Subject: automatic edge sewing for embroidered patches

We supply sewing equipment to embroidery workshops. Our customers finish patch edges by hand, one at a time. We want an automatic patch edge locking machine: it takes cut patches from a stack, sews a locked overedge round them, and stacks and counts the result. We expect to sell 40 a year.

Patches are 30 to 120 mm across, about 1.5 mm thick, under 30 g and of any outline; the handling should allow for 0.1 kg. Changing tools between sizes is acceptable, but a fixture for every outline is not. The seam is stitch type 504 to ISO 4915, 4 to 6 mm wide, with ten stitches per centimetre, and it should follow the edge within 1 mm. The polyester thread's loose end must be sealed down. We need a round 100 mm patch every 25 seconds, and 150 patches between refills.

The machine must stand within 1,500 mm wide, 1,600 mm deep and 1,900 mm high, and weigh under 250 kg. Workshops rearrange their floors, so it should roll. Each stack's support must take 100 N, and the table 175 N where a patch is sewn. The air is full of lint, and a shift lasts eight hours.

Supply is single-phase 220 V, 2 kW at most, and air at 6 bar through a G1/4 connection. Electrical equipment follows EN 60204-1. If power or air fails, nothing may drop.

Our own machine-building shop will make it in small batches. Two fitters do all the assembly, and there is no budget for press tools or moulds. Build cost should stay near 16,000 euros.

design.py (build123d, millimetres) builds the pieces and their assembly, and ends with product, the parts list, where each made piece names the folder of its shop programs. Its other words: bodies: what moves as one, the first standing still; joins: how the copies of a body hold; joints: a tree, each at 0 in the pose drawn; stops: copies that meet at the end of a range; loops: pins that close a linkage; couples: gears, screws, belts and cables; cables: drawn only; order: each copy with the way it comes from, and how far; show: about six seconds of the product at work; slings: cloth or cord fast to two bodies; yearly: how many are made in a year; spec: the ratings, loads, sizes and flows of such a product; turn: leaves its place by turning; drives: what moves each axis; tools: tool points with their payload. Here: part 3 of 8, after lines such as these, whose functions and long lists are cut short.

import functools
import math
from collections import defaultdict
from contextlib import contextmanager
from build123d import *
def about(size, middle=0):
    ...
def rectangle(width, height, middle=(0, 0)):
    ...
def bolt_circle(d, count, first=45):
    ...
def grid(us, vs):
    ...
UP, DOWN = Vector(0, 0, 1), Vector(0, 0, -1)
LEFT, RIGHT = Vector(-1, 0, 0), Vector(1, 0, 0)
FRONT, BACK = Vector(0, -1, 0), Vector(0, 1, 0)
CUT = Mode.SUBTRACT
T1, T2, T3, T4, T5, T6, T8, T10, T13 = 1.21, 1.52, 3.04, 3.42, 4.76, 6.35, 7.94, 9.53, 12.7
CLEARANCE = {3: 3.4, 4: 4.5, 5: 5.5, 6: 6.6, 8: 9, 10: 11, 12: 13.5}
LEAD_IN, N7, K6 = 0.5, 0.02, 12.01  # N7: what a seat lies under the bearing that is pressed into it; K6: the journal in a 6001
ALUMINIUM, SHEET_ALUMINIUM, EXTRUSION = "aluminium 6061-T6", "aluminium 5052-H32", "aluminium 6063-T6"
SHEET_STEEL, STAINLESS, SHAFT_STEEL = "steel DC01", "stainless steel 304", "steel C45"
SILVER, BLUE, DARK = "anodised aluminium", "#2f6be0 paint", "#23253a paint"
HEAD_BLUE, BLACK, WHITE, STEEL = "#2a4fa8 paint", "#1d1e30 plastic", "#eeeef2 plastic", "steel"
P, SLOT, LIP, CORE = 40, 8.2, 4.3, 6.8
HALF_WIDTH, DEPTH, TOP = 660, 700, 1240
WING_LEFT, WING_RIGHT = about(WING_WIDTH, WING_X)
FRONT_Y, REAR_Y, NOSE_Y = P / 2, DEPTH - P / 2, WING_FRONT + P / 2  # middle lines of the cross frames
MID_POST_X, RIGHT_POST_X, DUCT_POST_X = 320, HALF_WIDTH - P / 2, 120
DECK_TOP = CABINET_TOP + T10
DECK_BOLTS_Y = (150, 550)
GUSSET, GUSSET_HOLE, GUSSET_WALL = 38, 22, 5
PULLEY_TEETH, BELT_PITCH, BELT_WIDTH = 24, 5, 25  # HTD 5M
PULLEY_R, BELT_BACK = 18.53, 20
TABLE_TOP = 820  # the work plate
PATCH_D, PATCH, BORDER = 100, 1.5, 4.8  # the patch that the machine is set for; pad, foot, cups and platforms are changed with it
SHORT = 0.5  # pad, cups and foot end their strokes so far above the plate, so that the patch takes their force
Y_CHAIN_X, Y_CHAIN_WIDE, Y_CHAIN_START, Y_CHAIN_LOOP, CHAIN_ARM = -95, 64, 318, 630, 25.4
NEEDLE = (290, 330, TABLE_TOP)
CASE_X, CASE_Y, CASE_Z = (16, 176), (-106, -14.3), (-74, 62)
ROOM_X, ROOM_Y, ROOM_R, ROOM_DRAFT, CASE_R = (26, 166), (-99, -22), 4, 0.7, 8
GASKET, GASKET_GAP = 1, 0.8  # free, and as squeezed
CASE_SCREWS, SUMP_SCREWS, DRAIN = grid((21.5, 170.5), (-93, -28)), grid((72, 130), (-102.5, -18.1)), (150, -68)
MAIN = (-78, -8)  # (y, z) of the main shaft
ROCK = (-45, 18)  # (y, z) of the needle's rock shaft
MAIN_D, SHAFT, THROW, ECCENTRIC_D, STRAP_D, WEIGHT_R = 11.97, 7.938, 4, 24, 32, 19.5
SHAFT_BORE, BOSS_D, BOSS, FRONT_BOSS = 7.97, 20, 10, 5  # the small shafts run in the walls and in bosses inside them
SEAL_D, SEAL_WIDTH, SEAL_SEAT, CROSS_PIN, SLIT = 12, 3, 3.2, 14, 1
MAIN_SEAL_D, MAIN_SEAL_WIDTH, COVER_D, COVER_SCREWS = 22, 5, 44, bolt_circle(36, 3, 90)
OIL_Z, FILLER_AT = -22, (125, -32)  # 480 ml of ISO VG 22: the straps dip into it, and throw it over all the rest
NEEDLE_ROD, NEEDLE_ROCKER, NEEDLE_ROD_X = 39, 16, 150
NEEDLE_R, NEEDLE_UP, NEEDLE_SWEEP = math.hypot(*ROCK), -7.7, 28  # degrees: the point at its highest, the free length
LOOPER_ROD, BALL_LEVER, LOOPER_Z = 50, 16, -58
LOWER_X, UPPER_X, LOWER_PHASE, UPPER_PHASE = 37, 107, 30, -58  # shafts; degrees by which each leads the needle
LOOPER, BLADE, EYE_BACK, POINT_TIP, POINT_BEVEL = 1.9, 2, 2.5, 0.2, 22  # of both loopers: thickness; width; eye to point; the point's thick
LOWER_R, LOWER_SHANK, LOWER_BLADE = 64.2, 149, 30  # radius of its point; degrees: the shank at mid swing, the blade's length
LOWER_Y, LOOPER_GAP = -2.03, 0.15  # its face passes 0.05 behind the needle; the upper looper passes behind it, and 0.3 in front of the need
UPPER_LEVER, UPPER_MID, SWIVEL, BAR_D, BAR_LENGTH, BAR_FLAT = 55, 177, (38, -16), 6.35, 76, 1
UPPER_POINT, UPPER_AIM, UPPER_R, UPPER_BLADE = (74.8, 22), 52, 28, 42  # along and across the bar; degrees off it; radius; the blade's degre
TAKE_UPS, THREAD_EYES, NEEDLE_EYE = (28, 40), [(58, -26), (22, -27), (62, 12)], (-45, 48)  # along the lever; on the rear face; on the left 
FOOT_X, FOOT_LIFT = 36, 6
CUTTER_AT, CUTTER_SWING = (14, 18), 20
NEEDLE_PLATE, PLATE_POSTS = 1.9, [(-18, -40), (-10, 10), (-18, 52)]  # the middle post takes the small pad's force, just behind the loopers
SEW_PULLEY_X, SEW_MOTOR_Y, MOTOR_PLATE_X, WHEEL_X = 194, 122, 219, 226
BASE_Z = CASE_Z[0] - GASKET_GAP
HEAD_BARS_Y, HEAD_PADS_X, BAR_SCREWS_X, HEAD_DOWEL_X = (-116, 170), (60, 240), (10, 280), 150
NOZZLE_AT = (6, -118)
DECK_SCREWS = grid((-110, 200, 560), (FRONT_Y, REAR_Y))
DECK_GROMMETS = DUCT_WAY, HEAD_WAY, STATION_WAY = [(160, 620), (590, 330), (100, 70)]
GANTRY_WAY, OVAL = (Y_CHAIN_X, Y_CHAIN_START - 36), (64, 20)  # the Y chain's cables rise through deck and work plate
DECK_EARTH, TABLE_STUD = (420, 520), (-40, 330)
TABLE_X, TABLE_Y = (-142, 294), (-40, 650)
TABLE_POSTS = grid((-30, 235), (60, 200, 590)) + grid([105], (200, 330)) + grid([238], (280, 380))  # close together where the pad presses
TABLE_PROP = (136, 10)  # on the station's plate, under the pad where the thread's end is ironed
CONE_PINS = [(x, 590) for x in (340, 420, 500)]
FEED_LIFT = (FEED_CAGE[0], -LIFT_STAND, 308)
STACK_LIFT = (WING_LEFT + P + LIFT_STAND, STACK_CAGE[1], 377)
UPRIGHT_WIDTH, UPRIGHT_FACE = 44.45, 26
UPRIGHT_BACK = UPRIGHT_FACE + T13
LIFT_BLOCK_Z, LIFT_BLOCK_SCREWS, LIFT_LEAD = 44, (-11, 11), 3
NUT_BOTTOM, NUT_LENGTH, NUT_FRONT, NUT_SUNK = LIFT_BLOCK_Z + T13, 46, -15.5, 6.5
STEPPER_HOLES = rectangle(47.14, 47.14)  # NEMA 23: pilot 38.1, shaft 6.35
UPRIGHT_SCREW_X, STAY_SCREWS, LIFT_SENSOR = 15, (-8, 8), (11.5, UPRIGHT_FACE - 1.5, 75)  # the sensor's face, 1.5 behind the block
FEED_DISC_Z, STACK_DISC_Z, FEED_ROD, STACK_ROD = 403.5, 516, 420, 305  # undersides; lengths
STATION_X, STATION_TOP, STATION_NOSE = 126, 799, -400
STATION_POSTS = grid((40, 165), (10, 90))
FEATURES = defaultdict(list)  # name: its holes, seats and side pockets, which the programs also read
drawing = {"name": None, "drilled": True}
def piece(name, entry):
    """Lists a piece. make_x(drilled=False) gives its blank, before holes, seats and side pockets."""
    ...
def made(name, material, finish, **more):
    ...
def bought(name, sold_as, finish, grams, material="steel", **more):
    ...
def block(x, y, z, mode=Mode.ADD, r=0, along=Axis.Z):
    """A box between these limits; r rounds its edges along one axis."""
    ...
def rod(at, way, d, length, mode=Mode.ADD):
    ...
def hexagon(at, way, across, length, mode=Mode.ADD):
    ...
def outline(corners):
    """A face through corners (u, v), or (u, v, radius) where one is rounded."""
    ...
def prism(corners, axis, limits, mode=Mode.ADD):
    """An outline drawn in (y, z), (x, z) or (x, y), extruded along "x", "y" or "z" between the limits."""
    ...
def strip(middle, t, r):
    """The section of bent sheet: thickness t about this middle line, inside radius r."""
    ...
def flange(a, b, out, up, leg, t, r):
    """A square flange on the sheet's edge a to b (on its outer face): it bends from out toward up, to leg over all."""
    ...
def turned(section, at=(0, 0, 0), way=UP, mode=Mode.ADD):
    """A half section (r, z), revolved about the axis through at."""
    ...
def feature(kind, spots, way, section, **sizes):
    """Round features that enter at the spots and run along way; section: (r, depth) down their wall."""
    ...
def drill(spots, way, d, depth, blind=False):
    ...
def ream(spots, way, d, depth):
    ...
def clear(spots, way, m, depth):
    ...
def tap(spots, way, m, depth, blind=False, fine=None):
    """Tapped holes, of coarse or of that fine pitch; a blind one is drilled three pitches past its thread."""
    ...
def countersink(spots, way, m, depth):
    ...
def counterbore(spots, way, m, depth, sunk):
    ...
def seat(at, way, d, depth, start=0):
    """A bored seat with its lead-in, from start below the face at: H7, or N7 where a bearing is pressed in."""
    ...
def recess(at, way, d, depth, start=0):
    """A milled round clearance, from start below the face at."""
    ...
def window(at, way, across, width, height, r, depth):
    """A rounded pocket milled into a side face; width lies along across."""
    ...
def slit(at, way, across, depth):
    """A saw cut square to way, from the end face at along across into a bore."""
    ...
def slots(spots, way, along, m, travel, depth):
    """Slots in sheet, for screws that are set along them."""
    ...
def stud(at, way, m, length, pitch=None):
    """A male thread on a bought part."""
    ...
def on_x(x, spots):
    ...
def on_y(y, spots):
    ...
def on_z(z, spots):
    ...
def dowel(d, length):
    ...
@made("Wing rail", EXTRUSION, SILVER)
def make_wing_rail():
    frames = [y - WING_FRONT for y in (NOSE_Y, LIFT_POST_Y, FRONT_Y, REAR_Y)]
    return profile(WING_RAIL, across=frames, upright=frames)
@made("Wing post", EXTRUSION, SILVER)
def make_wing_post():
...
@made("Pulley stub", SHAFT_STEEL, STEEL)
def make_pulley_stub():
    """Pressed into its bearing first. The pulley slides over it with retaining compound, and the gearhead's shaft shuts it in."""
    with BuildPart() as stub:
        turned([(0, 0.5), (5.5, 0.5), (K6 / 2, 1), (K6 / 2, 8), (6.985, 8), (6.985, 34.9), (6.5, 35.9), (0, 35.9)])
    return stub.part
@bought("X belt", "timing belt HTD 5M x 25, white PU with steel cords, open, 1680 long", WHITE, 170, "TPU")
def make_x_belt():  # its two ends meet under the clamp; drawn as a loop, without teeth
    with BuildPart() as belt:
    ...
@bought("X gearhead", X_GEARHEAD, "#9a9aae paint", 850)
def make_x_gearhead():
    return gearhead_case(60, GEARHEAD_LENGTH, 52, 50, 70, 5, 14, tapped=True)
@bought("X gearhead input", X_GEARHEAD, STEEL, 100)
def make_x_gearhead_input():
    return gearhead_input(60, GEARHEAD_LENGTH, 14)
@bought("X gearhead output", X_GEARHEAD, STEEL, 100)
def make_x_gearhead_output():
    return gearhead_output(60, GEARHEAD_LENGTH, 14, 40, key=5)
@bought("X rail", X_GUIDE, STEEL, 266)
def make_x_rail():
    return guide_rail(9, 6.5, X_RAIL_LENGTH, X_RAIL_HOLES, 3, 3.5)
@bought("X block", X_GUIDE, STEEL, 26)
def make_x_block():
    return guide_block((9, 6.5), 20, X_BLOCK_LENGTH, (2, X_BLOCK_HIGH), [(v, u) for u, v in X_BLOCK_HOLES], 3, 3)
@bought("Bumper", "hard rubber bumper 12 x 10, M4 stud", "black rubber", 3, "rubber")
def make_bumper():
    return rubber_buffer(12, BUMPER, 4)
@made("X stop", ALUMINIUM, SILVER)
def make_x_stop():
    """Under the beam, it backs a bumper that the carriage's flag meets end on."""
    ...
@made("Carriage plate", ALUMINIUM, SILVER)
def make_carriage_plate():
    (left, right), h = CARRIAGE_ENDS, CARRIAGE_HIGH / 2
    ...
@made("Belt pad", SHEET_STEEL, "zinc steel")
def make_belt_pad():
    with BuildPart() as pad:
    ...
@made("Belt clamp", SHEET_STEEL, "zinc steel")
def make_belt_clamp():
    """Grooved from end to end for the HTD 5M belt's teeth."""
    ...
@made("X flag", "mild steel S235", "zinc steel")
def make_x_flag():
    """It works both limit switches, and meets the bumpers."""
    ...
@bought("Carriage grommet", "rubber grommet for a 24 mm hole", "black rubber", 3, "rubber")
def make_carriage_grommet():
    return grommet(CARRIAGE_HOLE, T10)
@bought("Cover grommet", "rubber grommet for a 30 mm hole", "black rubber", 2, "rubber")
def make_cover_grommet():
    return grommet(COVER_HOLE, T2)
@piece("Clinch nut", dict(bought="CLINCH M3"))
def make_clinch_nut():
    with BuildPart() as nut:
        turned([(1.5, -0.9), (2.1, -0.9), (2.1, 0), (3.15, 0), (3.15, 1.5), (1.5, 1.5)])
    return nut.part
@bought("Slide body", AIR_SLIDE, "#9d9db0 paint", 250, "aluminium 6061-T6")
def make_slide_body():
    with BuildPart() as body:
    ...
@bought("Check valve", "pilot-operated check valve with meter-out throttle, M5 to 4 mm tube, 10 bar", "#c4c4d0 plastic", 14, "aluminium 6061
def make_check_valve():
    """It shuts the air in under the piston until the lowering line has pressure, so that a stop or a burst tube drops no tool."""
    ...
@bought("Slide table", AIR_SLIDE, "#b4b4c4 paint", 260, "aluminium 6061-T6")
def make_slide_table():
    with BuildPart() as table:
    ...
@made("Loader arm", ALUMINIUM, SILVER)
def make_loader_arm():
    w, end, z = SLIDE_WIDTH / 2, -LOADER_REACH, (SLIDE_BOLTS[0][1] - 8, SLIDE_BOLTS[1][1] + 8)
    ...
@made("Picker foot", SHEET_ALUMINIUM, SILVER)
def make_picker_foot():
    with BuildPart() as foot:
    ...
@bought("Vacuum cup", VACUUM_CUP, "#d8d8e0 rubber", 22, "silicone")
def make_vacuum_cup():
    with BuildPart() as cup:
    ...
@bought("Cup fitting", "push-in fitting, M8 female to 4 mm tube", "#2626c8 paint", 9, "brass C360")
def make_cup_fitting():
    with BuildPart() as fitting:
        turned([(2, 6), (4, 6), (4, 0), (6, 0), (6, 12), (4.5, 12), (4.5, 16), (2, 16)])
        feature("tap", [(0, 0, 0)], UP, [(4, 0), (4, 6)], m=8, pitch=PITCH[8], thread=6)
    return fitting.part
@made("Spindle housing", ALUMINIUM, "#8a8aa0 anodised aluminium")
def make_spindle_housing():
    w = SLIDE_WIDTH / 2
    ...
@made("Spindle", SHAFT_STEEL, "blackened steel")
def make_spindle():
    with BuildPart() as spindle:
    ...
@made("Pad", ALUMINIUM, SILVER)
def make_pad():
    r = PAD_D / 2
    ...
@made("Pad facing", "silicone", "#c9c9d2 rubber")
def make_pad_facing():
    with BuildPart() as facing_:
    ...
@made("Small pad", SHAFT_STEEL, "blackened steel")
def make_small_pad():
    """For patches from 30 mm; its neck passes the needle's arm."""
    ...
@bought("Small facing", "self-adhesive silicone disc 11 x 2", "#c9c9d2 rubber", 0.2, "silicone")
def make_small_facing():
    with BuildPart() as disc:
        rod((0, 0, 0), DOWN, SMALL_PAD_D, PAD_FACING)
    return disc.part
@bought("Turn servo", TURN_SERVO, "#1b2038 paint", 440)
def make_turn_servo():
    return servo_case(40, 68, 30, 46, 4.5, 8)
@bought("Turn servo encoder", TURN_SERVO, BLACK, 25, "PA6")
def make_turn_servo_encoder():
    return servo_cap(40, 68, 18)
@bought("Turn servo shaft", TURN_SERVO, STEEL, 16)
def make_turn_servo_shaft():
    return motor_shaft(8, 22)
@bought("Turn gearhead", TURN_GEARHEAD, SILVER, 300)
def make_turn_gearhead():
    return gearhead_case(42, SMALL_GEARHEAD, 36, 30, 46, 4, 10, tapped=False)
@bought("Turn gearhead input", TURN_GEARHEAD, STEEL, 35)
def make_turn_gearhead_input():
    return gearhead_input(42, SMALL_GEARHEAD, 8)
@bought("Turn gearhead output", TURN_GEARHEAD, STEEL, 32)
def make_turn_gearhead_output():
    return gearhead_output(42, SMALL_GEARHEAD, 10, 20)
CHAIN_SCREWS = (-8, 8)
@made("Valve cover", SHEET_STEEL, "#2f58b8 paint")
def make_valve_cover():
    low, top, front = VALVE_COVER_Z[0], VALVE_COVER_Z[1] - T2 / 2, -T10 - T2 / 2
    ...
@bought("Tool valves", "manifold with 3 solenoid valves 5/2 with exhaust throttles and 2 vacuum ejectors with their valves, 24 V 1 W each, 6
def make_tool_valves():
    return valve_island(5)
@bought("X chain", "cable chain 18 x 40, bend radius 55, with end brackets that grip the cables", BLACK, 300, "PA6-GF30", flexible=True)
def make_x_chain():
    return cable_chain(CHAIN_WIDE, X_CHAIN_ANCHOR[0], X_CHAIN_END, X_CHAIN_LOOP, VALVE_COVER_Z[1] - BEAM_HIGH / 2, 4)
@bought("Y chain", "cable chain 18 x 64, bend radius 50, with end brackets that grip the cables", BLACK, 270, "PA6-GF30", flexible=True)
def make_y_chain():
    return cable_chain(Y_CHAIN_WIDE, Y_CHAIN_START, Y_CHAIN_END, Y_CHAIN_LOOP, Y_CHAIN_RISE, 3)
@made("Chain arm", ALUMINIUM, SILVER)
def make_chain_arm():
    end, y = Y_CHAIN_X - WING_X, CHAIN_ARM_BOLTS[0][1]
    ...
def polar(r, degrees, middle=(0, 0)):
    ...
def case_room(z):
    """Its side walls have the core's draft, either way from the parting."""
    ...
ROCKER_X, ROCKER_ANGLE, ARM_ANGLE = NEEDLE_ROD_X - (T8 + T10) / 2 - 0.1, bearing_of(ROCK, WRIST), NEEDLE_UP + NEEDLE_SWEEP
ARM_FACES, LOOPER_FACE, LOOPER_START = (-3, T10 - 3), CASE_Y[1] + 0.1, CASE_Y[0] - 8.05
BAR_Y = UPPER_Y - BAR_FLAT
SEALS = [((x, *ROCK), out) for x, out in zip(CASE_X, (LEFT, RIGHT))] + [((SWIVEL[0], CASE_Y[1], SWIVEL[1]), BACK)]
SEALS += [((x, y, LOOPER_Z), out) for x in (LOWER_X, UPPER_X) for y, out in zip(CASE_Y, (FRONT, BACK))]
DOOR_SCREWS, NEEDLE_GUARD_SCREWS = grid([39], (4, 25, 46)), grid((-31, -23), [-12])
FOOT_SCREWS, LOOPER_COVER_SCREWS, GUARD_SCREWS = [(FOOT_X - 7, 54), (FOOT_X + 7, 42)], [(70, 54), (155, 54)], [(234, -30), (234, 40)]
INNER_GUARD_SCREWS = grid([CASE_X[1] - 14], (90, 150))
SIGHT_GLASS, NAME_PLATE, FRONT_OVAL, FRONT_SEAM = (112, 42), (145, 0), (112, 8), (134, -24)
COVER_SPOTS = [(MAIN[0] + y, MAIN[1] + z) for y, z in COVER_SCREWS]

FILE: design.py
def case_bosses():
    """Cast on the inside of the walls; those by a corner run into it."""
    (left, right), (front, back), r = ROOM_X, ROOM_Y, BOSS_D / 2
    for x, way in ((left - 1, RIGHT), (right + 1, LEFT)):
        rod((x, *ROCK), way, BOSS_D, BOSS + 1)
    for y, top in (((front - 1, front + FRONT_BOSS), LOOPER_Z), ((back - BOSS, back + 1), SWIVEL[1])):
        block((CASE_X[0] + 1, SWIVEL[0] + r), y, (LOOPER_Z - r, top + r), r=r - 1, along=Axis.Y)
        rod((UPPER_X, y[0], LOOPER_Z), BACK, BOSS_D, y[1] - y[0])


@made("Head housing", "cast iron", HEAD_BLUE)
def make_head_housing():
    (left, right), (front, back) = CASE_X, CASE_Y
    with BuildPart() as housing:
        prism([(left, front, CASE_R), (right, front, CASE_R), (right, back), (left, back)], "z", CASE_Z)
        case_room(CASE_Z)
        case_bosses()
        for x, way in ((left, RIGHT), (right, LEFT)):
            seat((x, *MAIN), way, 28 - N7, 8)
            recess((x, *MAIN), way, 24, ROOM_X[0] + ROOM_DRAFT - left, start=8)
            ream([(x, *ROCK)], way, SHAFT_BORE, ROOM_X[0] - left + BOSS)
            tap(on_x(x, COVER_SPOTS + NEEDLE_GUARD_SCREWS * (x == left) + [NEEDLE_EYE] * (x == left)), way, 3, 6.5, blind=True)
        ream([(x, back, LOOPER_Z) for x in (LOWER_X, UPPER_X)] + [(SWIVEL[0], back, SWIVEL[1])], FRONT, SHAFT_BORE, back - ROOM_Y[1] + BOSS)
        ream([(x, front, LOOPER_Z) for x in (LOWER_X, UPPER_X)], BACK, SHAFT_BORE, ROOM_Y[0] - front + FRONT_BOSS)
        window(*on_y(front, [FRONT_OVAL]), BACK, RIGHT, 14, 48, 6.5, 1)
        window(*on_y(front, [FRONT_SEAM]), BACK, RIGHT, 66, 5, 2, 1)
        for at, out in SEALS:
            seat(at, -out, SEAL_D, SEAL_SEAT)
        tap(on_y(back, FOOT_SCREWS + LOOPER_COVER_SCREWS + THREAD_EYES), FRONT, 3, 4.6, blind=True)
        tap(on_y(back, [DRAIN]), FRONT, 8, back - ROOM_Y[1] + 1)
        tap(on_y(front, DOOR_SCREWS), BACK, 3, 3.8, blind=True)
        tap(on_y(front, [SIGHT_GLASS]), BACK, 10, ROOM_Y[0] - front)
        tap(on_z(CASE_Z[1], CASE_SCREWS), DOWN, 4, 10, blind=True)
        tap(on_z(CASE_Z[0], CASE_SCREWS), UP, 4, 10, blind=True)
        tap(on_z(CASE_Z[0], SUMP_SCREWS), UP, 3, 6, blind=True)
    return housing.part


def lip_seal(bore, outside, width):
    """As fitted, its lip toward z = 0 and the oil."""
    s, r = bore / 2, outside / 2
    with BuildPart() as seal:
        turned([(r - 0.6, 0), (r, 0), (r, width), (s + 0.3, width), (s - 0.02, 0.8), (s + 0.5, 0.6), (s + 0.8, width - 0.7), (r - 0.6, width - 0.7)])
    return seal.part


@bought("Shaft seal", "radial shaft seal 8 x 12 x 3, NBR", "black rubber", 0.3, "rubber NBR")
def make_shaft_seal():
    return lip_seal(8, SEAL_D, SEAL_WIDTH)


@bought("Main seal", "radial shaft seal 12 x 22 x 5, NBR", "black rubber", 2, "rubber NBR")
def make_main_seal():
    return lip_seal(12, MAIN_SEAL_D, MAIN_SEAL_WIDTH)


def bearing_cover():
    """It holds a main bearing's outer ring, and is laid on the housing at z = 0 with flange sealant."""
    rod((0, 0, 0), UP, COVER_D, T6)
    countersink(on_z(T6, COVER_SCREWS), DOWN, 3, T6)


@made("End cover", ALUMINIUM, SILVER)
def make_end_cover():
    with BuildPart() as cover:
        bearing_cover()
        recess((0, 0, 0), UP, MAIN_SEAL_D, 1.5)
    return cover.part


@made("Seal cover", ALUMINIUM, SILVER)
def make_seal_cover():
    with BuildPart() as cover:
        bearing_cover()
        seat((0, 0, 0), UP, MAIN_SEAL_D, MAIN_SEAL_WIDTH + 0.2)
        recess((0, 0, 0), UP, 14, T6, start=MAIN_SEAL_WIDTH + 0.2)
    return cover.part


@made("Head gasket", "rubber NBR", "black rubber")
def make_head_gasket():
    (left, right), (front, back) = CASE_X, CASE_Y
    with BuildPart() as gasket:
        prism([(left, front, CASE_R), (right, front, CASE_R), (right, back, 1), (left, back, 1)], "z", (0, GASKET))
        case_room((0, GASKET))
        drill(on_z(0, CASE_SCREWS), UP, 4.2, GASKET)
        drill(on_z(0, SUMP_SCREWS), UP, 3.2, GASKET)
    return gasket.part


TENSIONERS = [(x, -62) for x in (42, 64, 86)]
LID, LID_HUMP, LID_EDGE = 9, 19, 4


@made("Head lid", ALUMINIUM, HEAD_BLUE)
def make_head_lid():
    with BuildPart() as lid:
        block(CASE_X, CASE_Y, (0, LID), r=CASE_R)
        fillet(lid.edges().group_by(Axis.Z)[-1], LID_EDGE)
        block((100, 160), (-100, -20), (LID, LID_HUMP), r=CASE_R)
        fillet(lid.edges().group_by(Axis.Z)[-1], LID_EDGE)
        counterbore(on_z(LID, CASE_SCREWS), DOWN, 4, LID, 4.5)
        tap(on_z(LID, TENSIONERS), DOWN, 5, LID)
        tap([(*FILLER_AT, LID_HUMP)], DOWN, 10, LID_HUMP)
    return lid.part


@bought("Oil filler", "oil filler plug M10 with breather and dipstick", "#85849a plastic", 9, "PA6-GF30")
def make_oil_filler():
    with BuildPart() as plug:
        turned([(0, 0), (8, 0), (8, 5), (4, 9), (4, 14), (6.5, 16), (6.5, 22, 2), (0, 22)])
        stud((0, 0, 0), DOWN, 10, 10)
        rod((0, 0, 0), DOWN, 4, CASE_Z[1] + GASKET_GAP + LID_HUMP - OIL_Z + 6)
        rod((3, 0, -10), UP, 1.5, 13, CUT)
        rod((3, 0, 2.5), RIGHT, 1.5, 6, CUT)
    return plug.part


# Each thread runs from its tensioner through an eye of the rail, down to a take-up that moves, and back up to a fixed eye, so that the
# slack of each stroke is drawn back. The needle's: by the arm's tail and the eye on the left face, through the arm to the needle.
# The loopers': through the cover to the two take-ups on the upper lever; from there the upper one's by the top eye on the rear face,
# and the lower one's by the two eyes under the swivel, to its looper's heel and along the groove. The threads are not drawn
RAIL_EYES = [(9, TENSIONERS[0][1])] + [(UPPER_X - r, -5.5) for r in TAKE_UPS]


@made("Thread rail", STAINLESS, "polished steel")
def make_thread_rail():
    front, back = about(22, TENSIONERS[0][1])
    with BuildPart() as rail:
        prism([(3, front, 5), (97, front, 5), (97, back, 5), (86, back, 3), (86, 0, 5), (60, 0, 5), (60, back, 3), (3, back, 5)], "z", (0, T2))
        clear(on_z(0, TENSIONERS), UP, 5, T2)
        drill(on_z(0, RAIL_EYES), UP, 3, T2)
    return rail.part

@bought("Thread eye", "thread guide eye with ceramic ring, M3 stud", "chrome", 0.7)
def make_thread_eye():
    with BuildPart() as eye:
        stud((0, 0, 0), DOWN, 3, 4)
        hexagon((0, 0, 0), UP, 5, 2)
        rod((0, 0, 2), UP, 1.5, 1.5)
        turned([(1.25, -0.8, 0.5), (3, -0.8, 0.5), (3, 0.8, 0.5), (1.25, 0.8, 0.5)], (0, 0, 5.5), RIGHT)
    return eye.part


def sleeve(length):
    with BuildPart() as tube:
        turned([(1.6, 0), (3, 0), (3, length), (1.6, length)])
    return tube.part


GUIDE_SPACER, GUARD_SPACER = 4, 15


@bought("Guide spacer", "spacer 3.2 x 6 x 4", "zinc steel", 0.6)
def make_guide_spacer():
    return sleeve(GUIDE_SPACER)


@bought("Guard spacer", "spacer 3.2 x 6 x 15", "zinc steel", 2.4)
def make_guard_spacer():
    return sleeve(GUARD_SPACER)


@bought("Tensioner", "thread tension assembly with discs, spring and thumb nut, M5 stud", "blackened steel", 14)
def make_tensioner():
    with BuildPart() as tension:
        turned([(0, 0), (5, 0), (5, 2), (10, 2), (9, 4), (10, 6), (5, 7), (3.5, 15), (6.5, 15), (6.5, 21), (2, 21), (2, 25), (0, 25)])
        stud((0, 0, 0), DOWN, 5, 7)
    return tension.part


@made("Head door", SHEET_STEEL, HEAD_BLUE)
def make_head_door():
    with BuildPart() as door:
        block((25, 96), (-T2, 0), (-42, 60), r=4, along=Axis.Y)
        clear(on_y(-T2, DOOR_SCREWS), BACK, 3, T2)
    return door.part


@made("Thread guide", STAINLESS, "#8f909c stainless steel")
def make_thread_guide():
    """It stands off the door, so that a thread can pass its eyes."""
    with BuildPart() as guide:
        prism([(27, -18, 5), (52, -2, 5), (52, 56, 8), (27, 56, 8)], "y", (-T2, 0))
        clear(on_y(-T2, DOOR_SCREWS), BACK, 3, T2)
        drill(on_y(-T2, [(46, z) for z in (16, 25, 34)]), BACK, 3, T2)
    return guide.part


@bought("Sight glass", "oil sight glass M10", "#b9bcd0 plastic", 4, "PC")
def make_sight_glass():
    """It shows the oil that the rods throw up from the sump."""
    with BuildPart() as glass:
        turned([(0, 0), (7, 0), (7, 2), (4, 4), (0, 4)])
        stud((0, 0, 0), DOWN, 10, 6)
    return glass.part


@made("Name plate", SHEET_ALUMINIUM, SILVER)
def make_name_plate():
    with BuildPart() as plate:
        block(about(43), (-0.61, 0), about(25), r=3, along=Axis.Y)
    return plate.part


def shaft(d, length, pins=()):
    """Along z, with a hole for a cross pin at each (z, angle from x)."""
    with BuildPart() as bar:
        Cylinder(d / 2, length, align=(Align.CENTER, Align.CENTER, Align.MIN))
        for z, angle in pins:
            drill([(*polar(d / 2, angle), z)], -Vector(*polar(1, angle)), 3, d)
    return bar.part


MAIN_SHAFT, ROCK_SHAFT, LOOPER_SHAFT = WHEEL_X + 22 - CASE_X[0], 188, 112.5


@made("Main shaft", "hardened shaft steel", STEEL)
def make_main_shaft():
    return shaft(MAIN_D, MAIN_SHAFT)


@made("Rock shaft", "hardened shaft steel", STEEL)
def make_rock_shaft():
    return shaft(SHAFT, ROCK_SHAFT, [(ROCKER_X - ARM_FACES[0], ROCKER_ANGLE - ARM_ANGLE)])


@made("Looper shaft", "hardened shaft steel", STEEL)
def make_looper_shaft():
    return shaft(SHAFT, LOOPER_SHAFT, [(MAIN[0] - LOOPER_START, 0)])


@made("Upper looper shaft", "hardened shaft steel", STEEL)
def make_upper_looper_shaft():
    """Both its levers are clamped on, so that no hole weakens it."""
    return shaft(SHAFT, LOOPER_SHAFT)


@bought("Cross pin", "spring pin ISO 8752 3 x 14", "blackened steel", 0.5, "spring steel")
def make_cross_pin():
    h = CROSS_PIN / 2
    with BuildPart() as pin:
        turned([(0.9, -h), (1.3, -h), (1.5, 0.6 - h), (1.5, h - 0.6), (1.3, h), (0.9, h)])
    return pin.part


@bought("Small collar", "set collar 8 x 16 x 8", "blackened steel", 9)
def make_small_collar():
    with BuildPart() as ring:
        turned([(4, 0), (8, 0), (8, 8), (4, 8)])
        tap([(8, 0, 4)], LEFT, 4, 6)
    return ring.part


@made("Counterweight", "mild steel S235", "blackened steel")
def make_counterweight():
    """It keeps a rod on its eccentric, whose throw lies toward +x."""
    with BuildPart() as weight:
        with BuildSketch():
            Circle(WEIGHT_R)
            Rectangle(WEIGHT_R, 2 * WEIGHT_R, align=(Align.MIN, Align.CENTER), mode=CUT)
            Circle(11)
        extrude(amount=T8)
        ream([(0, 0, T8)], DOWN, 12, T8)
        tap([(11, 0, T8 / 2)], LEFT, 4, 8)
    return weight.part


JOURNAL = T8 + 0.15


@made("Eccentric", "alloy steel 42CrMo4", STEEL)
def make_eccentric():
    """About the middle of its journal; the bore lies THROW toward -x."""
    r, h = ECCENTRIC_D / 2 - 0.025, JOURNAL / 2
    with BuildPart() as eccentric:
        turned([(0, -h - 8), (13.5, -h - 8), (14, -h - 7.5), (14, -h), (r, -h), (r, h - LEAD_IN), (r - LEAD_IN, h), (0, h)])
        ream([(-THROW, 0, h)], DOWN, 12, JOURNAL + 8)
        tap([(14, 0, -h - 4)], LEFT, 4, 14)
    return eccentric.part


def link(length, ends, bores, thickness):
    """A flat lever from the origin along x, with round ends of those diameters."""
    with BuildSketch() as plan:
        for x, d in zip((0, length), ends):
            with Locations((x, 0)):
                Circle(d / 2)
        with Locations((length / 2, 0)):
            Rectangle(length, 0.75 * min(ends))
        fillet([v for v in plan.vertices() if abs(abs(v.Y) - 0.375 * min(ends)) < 1e-6], 2)
    extrude(Pos(0, 0, -thickness / 2) * plan.sketch, thickness)
    for x, d in zip((0, length), bores):
        if d:
            ream([(x, 0, thickness / 2)], DOWN, d, thickness)


def connecting_rod(length, end, bore):
    """An oil hole in each flank of the strap, where it carries no load, feeds the film."""
    with BuildPart() as strap:
        link(length, (STRAP_D, end), (ECCENTRIC_D, bore), T8)
        for way in (FRONT, BACK):
            drill([way * -STRAP_D / 2], way, 3, (STRAP_D - ECCENTRIC_D) / 2 + 0.5)
    return strap.part


@made("Needle rod", "phosphor bronze", "bronze")
def make_needle_rod():
    return connecting_rod(NEEDLE_ROD, 13, 6.03)


@made("Looper rod", "phosphor bronze", "bronze")
def make_looper_rod():
    """The bearing in its eye floats, by the 0.5 that the lever's arc asks."""
    return connecting_rod(LOOPER_ROD, 22, 16.03)


ROD_BEARING = "spherical plain bearing GE8E, 8 x 16 x 8, tilt 15 degrees"


@bought("Rod bearing inner", ROD_BEARING, STEEL, 4)
def make_rod_bearing_inner():
    with BuildPart() as ring:
        Sphere(6.5)
        Box(14, 14, 8, mode=Mode.INTERSECT)
        Hole(4)
    return ring.part


@bought("Rod bearing outer", ROD_BEARING, STEEL, 3)
def make_rod_bearing_outer():
    with BuildPart() as ring:
        Cylinder(8, 5)
        Sphere(6.53, mode=CUT)
    return ring.part


@made("Needle rocker", SHAFT_STEEL, "blackened steel")
def make_needle_rocker():
    with BuildPart() as rocker:
        prism([(-8.5, -8.5, 5), (NEEDLE_ROCKER + 6, -5.5, 5), (NEEDLE_ROCKER + 6, 5.5, 5), (-8.5, 8.5, 5)], "z", about(T10))
        ream([(0, 0, T10 / 2)], DOWN, SHAFT, T10)
        ream([(NEEDLE_ROCKER, 0, T10 / 2)], DOWN, 5.98, T10)
        drill([(0, 8.5, 0)], FRONT, 3, 17)
    return rocker.part


@piece("Wrist pin", dict(bought="ISO2338 6x18"))
def make_wrist_pin():
    return dowel(6, 18)


@bought("Bar pin", "hardened dowel pin ISO 8734 3 x 14", STEEL, 0.8, "bearing steel 100Cr6")
def make_bar_pin():
    return dowel(3, 14)


@bought("Pin bush", "oil-soaked sintered bush ISO 2795 3 x 6 x 6", "bronze", 0.9, "sintered bronze")
def make_pin_bush():
    with BuildPart() as bush:
        turned([(1.515, 0), (3, 0), (3, 5.7), (2.7, 6), (1.515, 6)])
    return bush.part


HUB, CLAMP_AT, CLAMP_SEAT = 16, -10, 5  # of the levers that are clamped on their shafts; the screw's seat in the round one


def split_hub(tail, z, way, m):
    """The slit from the tail into the bore, and the screw across it, which goes in along way."""
    lug = (HUB - SLIT) / 2
    clear([Vector(CLAMP_AT, 0, z) - way * HUB / 2], way, m, lug)
    tap([Vector(CLAMP_AT, 0, z) + way * HUB / 2], -way, m, lug)
    slit((tail, 0, z), -way, RIGHT, -tail - SHAFT / 4)


ARM_TAKE_UP = (-18, HUB / 2, sum(ARM_FACES) / 2)


@made("Needle arm", SHAFT_STEEL, "blackened steel")
def make_needle_arm():
    """Along x to the clamp, where the needle leaves toward -y. It is turned on its shaft to set the needle's height."""
    end, h, tail = NEEDLE_R + 4.5, HUB / 2, ARM_TAKE_UP[0] - 4
    with BuildPart() as arm:
        prism([(tail, -3, 1), (-14.5, -h, 2), (10, -h, 7), (22, 1, 8), (NEEDLE_R - 8, 1), (NEEDLE_R - 7, 0), (end, 0, 1), (end, h, 2), (tail, h, 1)], "z", ARM_FACES)
        ream([(0, 0, ARM_FACES[1])], DOWN, SHAFT, T10)
        split_hub(tail, ARM_TAKE_UP[2], FRONT, 4)
        tap([ARM_TAKE_UP], FRONT, 3, 4.6, blind=True)
        drill([(NEEDLE_R, h, 0), (NEEDLE_R - 4, h, 0)], FRONT, 1.65, h)  # for the needle, and for its thread
        tap([(end, 4, 0)], LEFT, 3, 4.5, blind=True)
    return arm.part


@bought("Needle", "curved overedge needle, size 90, shank 1.6", "chrome", 0.25)
def make_needle():
    with BuildPart() as needle:
        add(Solid.revolve(Plane.XZ * Pos(NEEDLE_R, 0) * Face(Wire.make_circle(0.45)), NEEDLE_SWEEP - 3, Axis((0, 0, 0), DOWN)))
        rod((NEEDLE_R, -0.2, 0), BACK, 1.6, 8.2)
        root, point = (Vector(*polar(NEEDLE_R, -a)) for a in (NEEDLE_SWEEP - 3.2, NEEDLE_SWEEP))
        add(Solid.make_cone(0.4, 0.05, (point - root).length, Plane(root, z_dir=point - root)))
    return needle.part


def ball_neck():
    """The half section of a ball lever's neck, and of the k6 seat of its spherical bearing."""
    low, top = about(8, BALL_LEVER)
    return [(5, 8.5), (5, low), (4.005, low), (4.005, top - LEAD_IN), (3.5, top), (0, top)]


@made("Ball lever", "alloy steel 42CrMo4", STEEL)
def make_ball_lever():
    """Along z to the k6 seat of its spherical bearing; the shaft passes along y."""
    with BuildPart() as lever:
        turned([(0, -8.5), (6, -8.5), (6.5, -8), (6.5, 7), *ball_neck()])
        ream([(0, -6.5, 0)], BACK, SHAFT, 13)
        drill([(6.5, 0, 0)], LEFT, 3, 13)
    return lever.part


@made("Upper ball lever", "alloy steel 42CrMo4", STEEL)
def make_upper_ball_lever():
    """It lies as the lower one does. It drives the heavier looper, and is slit and clamped; the screw goes in from below."""
    r, tail, lug = HUB / 2, CLAMP_AT - 7, (HUB - SLIT) / 2
    with BuildPart() as lever:
        turned([(0, tail), (r - LEAD_IN, tail), (r, tail + LEAD_IN), (r, 5.5), *ball_neck()])
        ream([(0, -r, 0)], BACK, SHAFT, HUB)
        counterbore([(r, 0, CLAMP_AT)], LEFT, 5, lug, r - CLAMP_SEAT)
        tap([(-r, 0, CLAMP_AT)], RIGHT, 5, r)
        slit((0, 0, tail), LEFT, UP, -tail - SHAFT / 4)
    return lever.part


LOOPER_SCREWS, BAR_SCREWS = (13, 21), (66.5, 72.5)


@made("Looper holder", SHAFT_STEEL, "blackened steel")
def make_looper_holder():
    """It is slid along its shaft to set the gap to the needle, and turned on it to set the looper's stroke."""
    with BuildPart() as holder:
        prism([(-6.5, -4, 4), (-3.5, -9, 1.5), (8, -9, 5), (26, -4.5, 4), (26, 4.5, 4), (-6.5, 7.5, 5)], "z", (0, T10))
        ream([(0, 0, T10)], DOWN, SHAFT, T10)
        tap([(x, 0, 0) for x in LOOPER_SCREWS], UP, 3, T10)
        tap([(0, -9, T10 / 2)], BACK, 5, 7)
    return holder.part


def looper_blade(centre, r, heel, sweep):
    """An arc about centre, from the angle heel clockwise to the point, which lies on its outer edge r and on its face z = LOOPER."""
    def spot(inward, back):
        return polar(r - inward, heel - sweep + math.degrees(back / r), centre)

    length, middle = math.radians(sweep) * r, r - BLADE / 2
    with BuildSketch() as plan:
        with BuildLine():
            RadiusArc(spot(0, length), spot(0, 0), r)
            Polyline(spot(0, 0), spot(0.3, 0), spot(BLADE, EYE_BACK))
            RadiusArc(spot(BLADE, EYE_BACK), spot(BLADE, length), BLADE - r)
            Line(spot(BLADE, length), spot(0, length))
        make_face()
    extrude(plan.sketch, LOOPER, dir=UP)
    ends = [Vector(*spot(BLADE / 2, back), LOOPER) for back in (length - 4, EYE_BACK)]
    drill(ends, DOWN, 0.8, LOOPER)
    FEATURES[drawing["name"]].append(dict(kind="track", at=ends[0], way=DOWN, to=tuple(ends[1]), centre=(*centre, LOOPER), d=0.794, depth=0.4))
    if drawing["drilled"]:  # the thread's groove from eye to eye, and the ground bevel behind the point
        axis, along = Axis((*centre, 0), DOWN), (ends[0] - Vector(*centre, LOOPER)).cross(UP)
        add(Solid.revolve(Face(Wire.make_circle(0.397, Plane(ends[0], z_dir=along))), math.degrees((length - 4 - EYE_BACK) / r), axis), mode=CUT)
        thick, ahead = LOOPER - POINT_TIP, Vector(*polar(1, heel - sweep - 90))
        wedge = outline([(0, thick), (-thick / math.tan(math.radians(POINT_BEVEL)), 0), (1, 0), (1, thick)])
        extrude(Plane((*spot(0, 0), 0), x_dir=ahead, z_dir=ahead.cross(UP)) * wedge, 2 * BLADE, both=True, mode=CUT)


LOWER_ARC = ((0, 0), LOWER_R, 0, LOWER_BLADE)
UPPER_ARC = (polar(UPPER_R, UPPER_AIM - 90, UPPER_POINT), UPPER_R, UPPER_AIM + 90 + UPPER_BLADE, UPPER_BLADE)


@made("Lower looper", "stainless steel 420", "polished steel")
def make_lower_looper():
    """Its point passes 0.05 behind the needle, when that has risen 2 from its lowest."""
    with BuildPart() as looper:
        prism([(8.5, -4, 1), (LOWER_R - 1, -2), (LOWER_R - 1, 0), (LOWER_R, 0), (LOWER_R - 0.1, 2.2, 1), (8.5, 4, 1)], "z", (0, LOOPER))
        looper_blade(*LOWER_ARC)
        clear([(x, 0, 0) for x in LOOPER_SCREWS], UP, 3, LOOPER)
        drill([(LOWER_R - 8, 0, 0)], UP, 1.6, LOOPER)  # the thread's way in
    return looper.part


LEVER_END = 10


@made("Upper looper lever", "aluminium 7075-T6", "aluminium")
def make_upper_looper_lever():
    """It is turned on its shaft to set the looper's reach."""
    tail = CLAMP_AT - 6.5
    with BuildPart() as lever:
        block((tail, -SHAFT / 2 - 1), about(HUB), about(T10), r=1)
        link(UPPER_LEVER, (HUB + 1, LEVER_END), (SHAFT, 5.98), T10)
        split_hub(tail, 0, BACK, 5)
        tap([(x, -0.375 * LEVER_END, 0) for x in TAKE_UPS], BACK, 3, 0.75 * LEVER_END)
    return lever.part


SWIVEL_HEAD, SWIVEL_STEM = BAR_Y - CASE_Y[1], 26


@made("Swivel guide", "phosphor bronze", "bronze")
def make_swivel_guide():
    """Along z from the housing's face; the bar passes along x, and is oiled by the wick in the stem."""
    r = SHAFT / 2
    with BuildPart() as swivel:
        turned([(0, -SWIVEL_STEM), (r - LEAD_IN, -SWIVEL_STEM), (r, LEAD_IN - SWIVEL_STEM), (r, 0.1), (7, 0.1), (7, SWIVEL_HEAD + 5), (6, SWIVEL_HEAD + 6), (0, SWIVEL_HEAD + 6)])
        ream([(7, 0, SWIVEL_HEAD)], LEFT, BAR_D + 0.03, 14)
        drill([(0, 0, -SWIVEL_STEM)], UP, 4, SWIVEL_STEM + SWIVEL_HEAD - 2)
    return swivel.part


@bought("Oil wick", "felt wick 4 mm, cut to 38", "#e8e4d4 rubber", 0.15, "felt")
def make_oil_wick():
    """One end lies on the bar, and the other stands in the oil that the lower looper's eccentric throws."""
    with BuildPart() as wick:
        rod((0, 0, SWIVEL_HEAD - BAR_D / 2), DOWN, 4.04, 38)
    return wick.part


SHANK = (BAR_SCREWS[0] - 3.8, BAR_SCREWS[1] + 3.8)

@made("Looper bar", "hardened shaft steel", STEEL)
def make_looper_bar():
    """Along x from its pin to the flat that the looper is screwed on."""
    with BuildPart() as bar:
        rod((-4, 0, 0), RIGHT, BAR_D, BAR_LENGTH + 4)
        ream([(0, 0, BAR_D / 2)], DOWN, 2.98, BAR_D)
        window((SHANK[1] - 0.7, 0, -BAR_D / 2), UP, RIGHT, 2 * (SHANK[1] - SHANK[0]), 14, 3.2, BAR_D / 2 - BAR_FLAT)
        tap([(x, 0, -BAR_FLAT) for x in BAR_SCREWS], UP, 3, BAR_D / 2 + BAR_FLAT)
    return bar.part


@made("Upper looper", "stainless steel 420", "polished steel")
def make_upper_looper():
    """Its slots set its height. Its eye goes 2 past the needle."""
    with BuildPart() as looper:
        block(SHANK, about(6.6), (0, LOOPER), r=1)
        looper_blade(*UPPER_ARC)
        slots([(x, 0, 0) for x in BAR_SCREWS], UP, RIGHT, 3, 1, LOOPER)
    return looper.part


@made("Needle guard", "stainless steel 420", "polished steel")
def make_needle_guard():
    """A fork round the needle's point, which keeps it out of the lower looper's way."""
    top, front, rear, edge = -8.3, NEEDLE_R - 1.05, NEEDLE_R + 0.55, LOWER_Y - 0.25
    mouth = [(ROCK[0] + math.sqrt(r**2 - (ROCK[1] - top)**2), top) for r in (rear, front)]
    floor = [(*polar(r, NEEDLE_UP - 31, ROCK), 0.7) for r in (rear, front)]
    with BuildPart() as guard:
        prism([(-35, -15.7, 2), (edge, -15.7, 2), (edge, top), mouth[0], *floor, mouth[1], (-35, top, 2)], "x", (-T2, 0))
        clear(on_x(0, NEEDLE_GUARD_SCREWS), LEFT, 3, T2)
    return guard.part


@made("Needle plate", STAINLESS, "polished steel")
def make_needle_plate():
    """The needle's slot is open to the rear, so that the stitches slide off the tongue, which narrows toward its free end."""
    slot, edge = 1, BORDER - 0.3
    tongue = [(3, -14), (edge, -7), (edge, 2), (3.4, 12, 0.7), (1.8, 12, 0.7), (slot, 2), (slot, -3.5, slot), (-slot, -3.5, slot)]
    with BuildPart() as plate:
        prism([(-30, -50), (3, -50), *tongue, (-slot, 16, 2), (21, 16, 1), (21, 64, 1), (-30, 64)], "z", (-NEEDLE_PLATE, 0))
        feature("countersink", on_z(0, PLATE_POSTS), DOWN, [(3.36, 0), (2.1, 1.26), (2.1, NEEDLE_PLATE)], d=4.2, depth=NEEDLE_PLATE, blind=False, head=6.72)
        clear([(CUTTER_AT[0], CUTTER_AT[1] + y, 0) for y in CUTTER_SCREWS], DOWN, 3, NEEDLE_PLATE)
    return plate.part


def standoff(d, length, threads):
    with BuildPart() as post:
        Cylinder(d / 2, length, align=(Align.CENTER, Align.CENTER, Align.MIN))
        for m, z, way in zip(threads, (0, length), (UP, DOWN)):
            if m:
                tap([(0, 0, z)], way, m, 2.5 * m, blind=True)
    return post.part


@made("Needle plate post", ALUMINIUM, SILVER)
def make_needle_plate_post():
    return standoff(12.7, -BASE_Z - NEEDLE_PLATE, (4, 3))


FOOT_CYLINDER = "guided air cylinder, bore 10, stroke 6, 6 bar, single acting against a lifting spring of 7 N, which its knob sets"
FOOT_FACE, FOOT_LEG_Y, FOOT_LEG_SCREWS = 7, 12, [(FOOT_X - 5, 26), (FOOT_X + 5, 26)]


@bought("Foot cylinder", FOOT_CYLINDER, "#30324a paint", 55, "aluminium 6061-T6")
def make_foot_cylinder():
    with BuildPart() as body:
        block(about(22, FOOT_X), (CASE_Y[1], FOOT_FACE), (30 + FOOT_LIFT, 80), r=1.5)
        turned([(0, 80), (7, 80), (7, 88), (3, 90), (3, 106), (8, 108), (8, 112), (0, 112)], (FOOT_X, -4, 0))
        rod((FOOT_X, -4, 60), UP, 10, 6 + FOOT_LIFT, CUT)
        rod((FOOT_X, -4, 30), UP, 4.06, 30, CUT)
        clear(on_y(FOOT_FACE, FOOT_SCREWS), FRONT, 3, FOOT_FACE - CASE_Y[1])
    return body.part


@bought("Foot piston", FOOT_CYLINDER, STEEL, 30)
def make_foot_piston():
    with BuildPart() as piston:
        block(about(20, FOOT_X), (-10, FOOT_LEG_Y), (22, 30))
        rod((FOOT_X, -4, 30), UP, 4, 30)
        rod((FOOT_X, -4, 60), UP, 9.94, 6)
        tap(on_y(FOOT_LEG_Y, FOOT_LEG_SCREWS), FRONT, 3, 6, blind=True)
    return piston.part


@made("Presser foot", STAINLESS, "polished steel")
def make_presser_foot():
    """Its toe is turned up 25 degrees, and rides over embroidery that stands 3 proud."""
    heel, (left, right), root = FOOT_LEG_Y - T2, (-4, 3), (-8, SHORT + T2 / 2)
    with BuildPart() as foot:
        prism(strip([polar(7.5, 180 - 25, root), root, (heel, root[1])], T2, T2), "x", (left, right))
        block((-1.3, right + 2), (-3, 4.5), (SHORT, SHORT + T2), CUT, r=1)
        flange((left, heel, SHORT), (right, heel, SHORT), BACK, UP, 12, T2, T2)
        prism([(left, SHORT + 12), (right, SHORT + 12), (right, 17, 2), (FOOT_X - 10, 21), (FOOT_X + 10, 21, 2), (FOOT_X + 10, 31, 2), (1, 31, 6), (left, 20, 6)], "y", (FOOT_LEG_Y, FOOT_LEG_Y + T2))
        clear(on_y(FOOT_LEG_Y, FOOT_LEG_SCREWS), BACK, 3, T2)
    return foot.part


CUTTER = "suction chain cutter with its single-acting air cylinder and sprung blade, 6 bar"
CUTTER_SCREWS, CUTTER_PIVOT, WASTE_Z = (27, 39), (30, 6), 10.5


@bought("Cutter body", CUTTER, STEEL, 42)
def make_cutter_body():
    """Its mouth lies at the plate, 5 beside the chain's way."""
    with BuildPart() as body:
        block((-5, 6), (0, 45), (0, 15), r=1, along=Axis.Y)
        rod((0.5, 45, WASTE_Z), BACK, 8, 10)
        rod((0.5, 3, WASTE_Z), BACK, 6, 52, CUT)  # suction passage
        block((-2, 3), (3, 11), (0.8, WASTE_Z), CUT)
        block((-5, 0), (3, 11), (0.8, 5.5), CUT)  # mouth
        rod((-5, *CUTTER_PIVOT), LEFT, 3, 1.3)
        rod((-6.3, *CUTTER_PIVOT), LEFT, 6, 1.5)
        tap([(0, y, 0) for y in CUTTER_SCREWS], UP, 3, 5, blind=True)
    return body.part


@bought("Cutter blade", CUTTER, "polished steel", 2)
def make_cutter_blade():
    """Air lifts it off the mouth, and its spring brings it down through the chain."""
    with BuildPart() as blade:
        prism([(1, 0.3), (20, 0.3), (34, 2.5, 3), (34, 9.5, 3), (1, 6.5, 1)], "x", (-6.25, -5.05))
        prism([(-6.3, 2), (-5.1, 0.2), (-6.3, 0.2)], "y", (0, 14), CUT)  # bevel
        rod((-7, *CUTTER_PIVOT), RIGHT, 3.05, 3, CUT)
    return blade.part


@made("Looper cover", SHEET_STEEL, HEAD_BLUE)
def make_looper_cover():
    face = CASE_Y[1] + T1 / 2
    with BuildPart() as cover:
        prism(strip([(face, 61), (face, 42), (16, 42), (16, BASE_Z + 1)], T1, T1), "x", (52, CASE_X[1] - 2.5))
        block((RAIL_EYES[2][0] - 4, RAIL_EYES[1][0] + 4), about(6, RAIL_EYES[1][1]), about(T1, 42), CUT, r=2.5)  # for the loopers' threads
        clear(on_y(CASE_Y[1], LOOPER_COVER_SCREWS), BACK, 3, T1)
    return cover.part


MOTOR_PLATE_BOLTS, MOTOR_EAR = [(MOTOR_PLATE_X + T10 / 2, SEW_MOTOR_Y + y) for y in (-52, 52)], 10
SLOT_COVER_SCREWS = [(GUARD_SCREWS[0][0], MAIN[0] + y) for y in (-18, 18)]
HEAD_PADS, HEAD_DOWELS = grid(HEAD_PADS_X, HEAD_BARS_Y), grid([HEAD_DOWEL_X], HEAD_BARS_Y)


@made("Head base", ALUMINIUM, HEAD_BLUE)
def make_head_base():
    with BuildPart() as base:
        prism([(-28, -52, 6), (-6, -52, 6), (-6, -130, 8), (255, -130, 12), (255, 184, 12), (42, 184, 12), (42, 64, 12), (-28, 64, 6)], "z", (-T6, 0))
        countersink(on_z(-T6, CASE_SCREWS + PLATE_POSTS), UP, 4, T6)
        countersink(on_z(-T6, SUMP_SCREWS), UP, 3, T6)
        tap(on_z(0, MOTOR_PLATE_BOLTS), DOWN, 5, T6)
        clear(on_z(0, HEAD_PADS), DOWN, 6, T6)
        ream(on_z(0, HEAD_DOWELS), DOWN, 5.98, T6)
        tap(on_z(0, GUARD_SCREWS + INNER_GUARD_SCREWS + SLOT_COVER_SCREWS), DOWN, 4, T6)
        tap([(*NOZZLE_AT, 0)], DOWN, 6, T6)
    return base.part


PAD_THICK = TABLE_TOP + BASE_Z - T6 - DECK_TOP - T13


@made("Head pad", "mild steel S235", "blackened steel")
def make_head_pad():
    """The four are faced together, to the height that brings the needle plate flush with the work plate."""
    r = CLEARANCE[6] / 2
    with BuildPart() as pad:
        turned([(r, 0), (12, 0), (12, PAD_THICK - LEAD_IN), (12 - LEAD_IN, PAD_THICK), (r, PAD_THICK)])
    return pad.part


@piece("Head dowel", dict(bought="ISO2338 6x24"))
def make_head_dowel():
    return dowel(6, 24)


@made("Head bar", ALUMINIUM, SILVER)
def make_head_bar():
    with BuildPart() as bar:
        block((-10, 300), about(25.4), (0, T13))
        countersink([(x, 0, T13) for x in BAR_SCREWS_X], DOWN, 6, T13)
        tap([(x, 0, T13) for x in HEAD_PADS_X], DOWN, 6, T13)
        ream([(HEAD_DOWEL_X, 0, T13)], DOWN, 6, T13)
    return bar.part


SEW_CIRCLE = bolt_circle(90, 4)  # 80 mm servo flange: pilot 70


@made("Sewing motor plate", ALUMINIUM, "#8a8aa0 anodised aluminium")
def make_sewing_motor_plate():
    """It slides 2.5 either way on the slots in its ears, which tensions the belt."""
    foot = BASE_Z - MAIN[1]
    half = [(60, foot), (60, foot + MOTOR_EAR), (41, foot + MOTOR_EAR, 3.5), (41, 44, 5)]
    with BuildPart() as plate:
        prism(half + [(-y, *rest) for y, *rest in half[::-1]], "x", (0, T10))
        seat((T10, 0, 0), LEFT, 70, T10)
        tap(on_x(T10, SEW_CIRCLE), LEFT, 5, T10)
        for _, y in MOTOR_PLATE_BOLTS:
            window((T10 / 2, y - SEW_MOTOR_Y, foot), UP, BACK, 10.5, 5.5, 2.7, MOTOR_EAR + 0.5)
    return plate.part


SEW_SERVO = "sewing servo motor 550 W 220 V, 1.2 N m to 4400 rpm, 5500 rpm at most, 80 mm flange, encoder with needle-up signal"


@bought("Sewing servo", SEW_SERVO, "#85849a paint", 1900)
def make_sewing_servo():
    return servo_case(80, 62, 70, 90, 5.5, 12)


@bought("Sewing servo encoder", SEW_SERVO, "#85849a plastic", 110, "PA6")
def make_sewing_servo_encoder():
    return servo_cap(80, 62, 18)


@bought("Sewing servo shaft", SEW_SERVO, STEEL, 54)
def make_sewing_servo_shaft():
    return motor_shaft(12, 44)


@bought("Sewing pulley", "timing pulley HTD 5M, 24 teeth, 15 wide, bore 12", SILVER, 62, "aluminium 6061-T6")
def make_sewing_pulley():
    return toothed_pulley(PULLEY_TEETH, PULLEY_R, 17, 12, 28, 13)


@bought("Sewing belt", "timing belt HTD 520-5M-15", "black rubber", 18, "rubber")
def make_sewing_belt():  # drawn without its teeth
    with BuildPart() as belt:
        with BuildSketch(Plane.YZ.offset(-7.5)):
            SlotCenterToCenter(SEW_MOTOR_Y - MAIN[0], 2 * BELT_BACK)
            SlotCenterToCenter(SEW_MOTOR_Y - MAIN[0], 2 * PULLEY_R, mode=CUT)
        extrude(amount=15)
    return belt.part


@made("Inner guard", SHEET_STEEL, BLUE)
def make_inner_guard():
    """Closes the belt guard's open side behind the housing."""
    x, foot, front = CASE_X[1], BASE_Z + 2 * T2, CASE_Y[1] + 1
    with BuildPart() as guard:
        prism([(front, foot + 3), (76, foot + 3), (76, foot), (164, foot), (164, foot + 3), (169, foot + 3), (169, 58, 3), (front, 58)], "x", (x - T2, x))
        flange((x, 76, foot), (x, 164, foot), DOWN, LEFT, 22, T2, T2)
        clear(on_z(BASE_Z, INNER_GUARD_SCREWS), UP, 4, T2)
    return guard.part


@made("Belt guard", SHEET_STEEL, BLUE)
def make_belt_guard():
    x, bend, low = MOTOR_PLATE_X - 0.4, 2 * T2, BASE_Z + 4 * T2
    rim = [Vector(x, *p) for p in ((-109, low), (-109, 18), (-72, 55), (166, 55), (166, low))]
    with BuildPart() as guard:
        prism([(p.Y, p.Z) for p in rim] + [(55, low), (55, BASE_Z + bend), (-45, BASE_Z + bend), (-45, low)], "x", (x - T2, x))
        for a, b in zip(rim, rim[1:]):
            along = (b - a).normalized()
            flange(a + along * 0.4, b - along * 0.4, RIGHT.cross(along), LEFT, x - CASE_X[1] - 1, T2, T2)
        flange((x - T2, -45, BASE_Z + bend), (x - T2, 55, BASE_Z + bend), DOWN, RIGHT, 26, T2, T2)
        for y in (MAIN[0], SEW_MOTOR_Y):
            prism([(y - 9, low - 1), (y + 9, low - 1), (y + 9, MAIN[1] + 9, 9), (y - 9, MAIN[1] + 9, 9)], "x", (x - T2, x), CUT)
        clear(on_z(BASE_Z, GUARD_SCREWS), UP, 4, T2)
    return guard.part


@made("Slot cover", SHEET_STEEL, BLUE)
def make_slot_cover():
    """Closes the guard's slot under the main shaft."""
    wall, floor = MOTOR_PLATE_X + T2 / 2, BASE_Z + T2 / 2
    with BuildPart() as cover:
        prism(strip([(wall, MAIN[1] - 7.5), (wall, floor), (SLOT_COVER_SCREWS[0][0] + 8, floor)], T2, T2), "y", about(50, MAIN[0]))
        clear(on_z(BASE_Z, SLOT_COVER_SCREWS), UP, 4, T2)
    return cover.part


@made("Hand wheel", ALUMINIUM, "polished aluminium")
def make_hand_wheel():
    with BuildPart() as wheel:
        turned([(0, 0), (9.5, 0), (10, 0.5), (10, 17), (14, 22), (21.5, 22), (23.5, 24), (23.5, 37), (21.5, 39), (0, 39)])
        ream([(0, 0, 0)], UP, 12, 39)
        tap([(10, 0, 9)], LEFT, 4, 6)
    return wheel.part


NOZZLE_PATH = [(0, 0, 10), (1, 0, 40), (5, 0, 70), (11, -2, 96), (17, -3, 118), (15, 0, 136), (1, 11, 143), (-8, 26, 138)]


@bought("Air nozzle", "jointed air hose 1/4 inch, 170 long, with round nozzle, M6 stud", "#1f14c8 plastic", 24, "acetal (POM)")
def make_air_nozzle():
    spots = [Vector(p) for p in NOZZLE_PATH]
    spots = [a + (b - a) * k / 2 for a, b in zip(spots, spots[1:]) for k in (0, 1)] + spots[-1:]
    with BuildPart() as hose:
        stud((0, 0, 0), DOWN, 6, 6)
        hexagon((0, 0, 0), UP, 14, 11)
        for a, b in zip(spots, spots[1:]):
            length = (b - a).length
            turned([(0, -2), (5, -2), (8, 3), (8, 6), (4.6, length - 2.5), (4.6, length), (0, length)], a, b - a)
    return hose.part


# ---------------------------------------------------------------- Deck and work plate

GROMMET_HOLE = 32
OVAL_HOLE = [(x, y, OVAL[1] / 2) for x, y in rectangle(*OVAL, GANTRY_WAY)]


@made("Deck", ALUMINIUM, DARK)
def make_deck():
    bar_screws = [(NEEDLE[0] + x, NEEDLE[1] + y) for x, y in grid(BAR_SCREWS_X, HEAD_BARS_Y)]
    with BuildPart() as deck:
        block((WING_RIGHT + 4, HALF_WIDTH + 8), (-15, DEPTH), (0, T10), r=3)
        countersink(on_z(T10, DECK_SCREWS), DOWN, 6, T10)
        clear([(RIGHT_POST_X, y, T10) for y in DECK_BOLTS_Y], DOWN, 6, T10)
        tap(on_z(T10, [(DUCT_POST_X - P / 2 - GUSSET_HOLE, REAR_Y)] + bar_screws + CONE_PINS), DOWN, 6, T10)
        countersink(on_z(0, TABLE_POSTS + STATION_POSTS), UP, 6, T10)
        drill(on_z(T10, DECK_GROMMETS), DOWN, GROMMET_HOLE, T10)
        prism(OVAL_HOLE, "z", (0, T10), CUT)
        tap(on_z(0, [DECK_EARTH]), UP, 4, T10)
    return deck.part


@bought("Grommet", "rubber grommet for a 32 mm hole", "black rubber", 4, "rubber")
def make_grommet():
    return grommet(GROMMET_HOLE, T10)


@bought("Deck grommet", "oval rubber grommet for a 64 x 20 hole in 10 mm plate", "black rubber", 7, "rubber")
def make_deck_grommet():
    return grommet(OVAL[1], T10, OVAL[0] - OVAL[1])


@bought("Table grommet", "oval rubber grommet for a 64 x 20 hole in 3 mm sheet", "black rubber", 4, "rubber")
def make_table_grommet():
    return grommet(OVAL[1], T3, OVAL[0] - OVAL[1])


@bought("Cone pin", "thread cone pin 8 x 110, M6 stud", "chrome", 44)
def make_cone_pin():
    with BuildPart() as pin:
        turned([(0, 0), (12, 0), (12, 2), (4, 2), (4, 110, 3), (0, 110)])
        stud((0, 0, 0), DOWN, 6, 9)
    return pin.part


@made("Table post", ALUMINIUM, SILVER)
def make_table_post():
    return standoff(19.05, TABLE_TOP - T3 - DECK_TOP, (6, 4))


@made("Table prop", ALUMINIUM, SILVER)
def make_table_prop():
    high = TABLE_TOP - T3 - STATION_TOP
    with BuildPart() as prop:
        rod((0, 0, 0), UP, 19.05, high)
        tap([(0, 0, 0)], UP, 4, high)
    return prop.part


@made("Work plate", STAINLESS, "#77768e stainless steel")
def make_work_plate():
    (left, right), (front, back), (x, y, _) = TABLE_X, TABLE_Y, NEEDLE
    notch = [(right - 1, y - 50.3), (x - 30.3, y - 50.3), (x - 30.3, y + 64.3), (right - 1, y + 64.3)]
    with BuildPart() as plate:
        prism([(left, front, 3), (right - 1, front, 3), *notch, (right - 1, back, 3), (left, back, 3)], "z", (-T3, 0))
        countersink(on_z(0, TABLE_POSTS + [TABLE_PROP]), DOWN, 4, T3)
        tap([(Y_CHAIN_X + v, Y_CHAIN_START, 0) for v in CHAIN_SCREWS], DOWN, 3, T3)
        prism(OVAL_HOLE, "z", (-T3, 0), CUT)
        drill(on_z(0, [TABLE_STUD]), DOWN, 4, T3)
    return plate.part


# ---------------------------------------------------------------- Lifts and cages

STEPPER = "stepper motor NEMA 23, 1.2 N m, 2.8 A, shaft 6.35"
MINI_GUIDE = "linear guide MGN12 with MGN12H block"
LIFT_SCREW = "lead screw Tr12 x 3, ends turned to 8, with bronze nut block"


@bought("Stepper", STEPPER, "#1c1c30 paint", 680)
def make_stepper():
    return servo_case(57, 55, 38.1, math.hypot(*STEPPER_HOLES[0]) * 2, 4.5, 6.35)


@bought("Stepper shaft", STEPPER, STEEL, 10)
def make_stepper_shaft():
    return motor_shaft(6.35, 21)


@bought("Lift coupling", "clamp beam coupling 20 x 25, bores 6.35 and 8", SILVER, 17, "aluminium 7075-T6")
def make_lift_coupling():
    return coupling(20, 25, (6.35, 8))


UPRIGHT_FOOT_SCREWS = [(x, UPRIGHT_FACE + T13 / 2) for x in (-12, 12)]


@made("Stepper plate", ALUMINIUM, "black anodised aluminium")
def make_stepper_plate():
    with BuildPart() as plate:
        block(about(58), (-29, UPRIGHT_BACK + 3), (0, T6), r=3)
        Hole(19.2)
        tap(on_z(0, STEPPER_HOLES), UP, 4, T6)
        countersink(on_z(0, UPRIGHT_FOOT_SCREWS), UP, 5, T6)
    return plate.part


def lift_top(stroke):
    """The underside of the upper bearing block."""
    return NUT_BOTTOM + stroke + NUT_LENGTH


def lift_rail_holes(stroke):
    """Every other one takes a screw."""
    return range(17, stroke + NUT_LENGTH - 10, 25)


def stay_heights(stroke):
    return 26, stroke - 10


def stay_screws(stroke, side):
    return [(-side * UPRIGHT_SCREW_X, z + v) for z in stay_heights(stroke) for v in STAY_SCREWS]


def block_screws(stroke):
    return grid(LIFT_BLOCK_SCREWS, (LIFT_BLOCK_Z + T13 / 2, lift_top(stroke) + T13 / 2))


FEED_BRACKET_Z, STACK_BRACKET_Z = FEED_DISC_Z - FEED_LIFT[2], STACK_DISC_Z - STACK_LIFT[2]
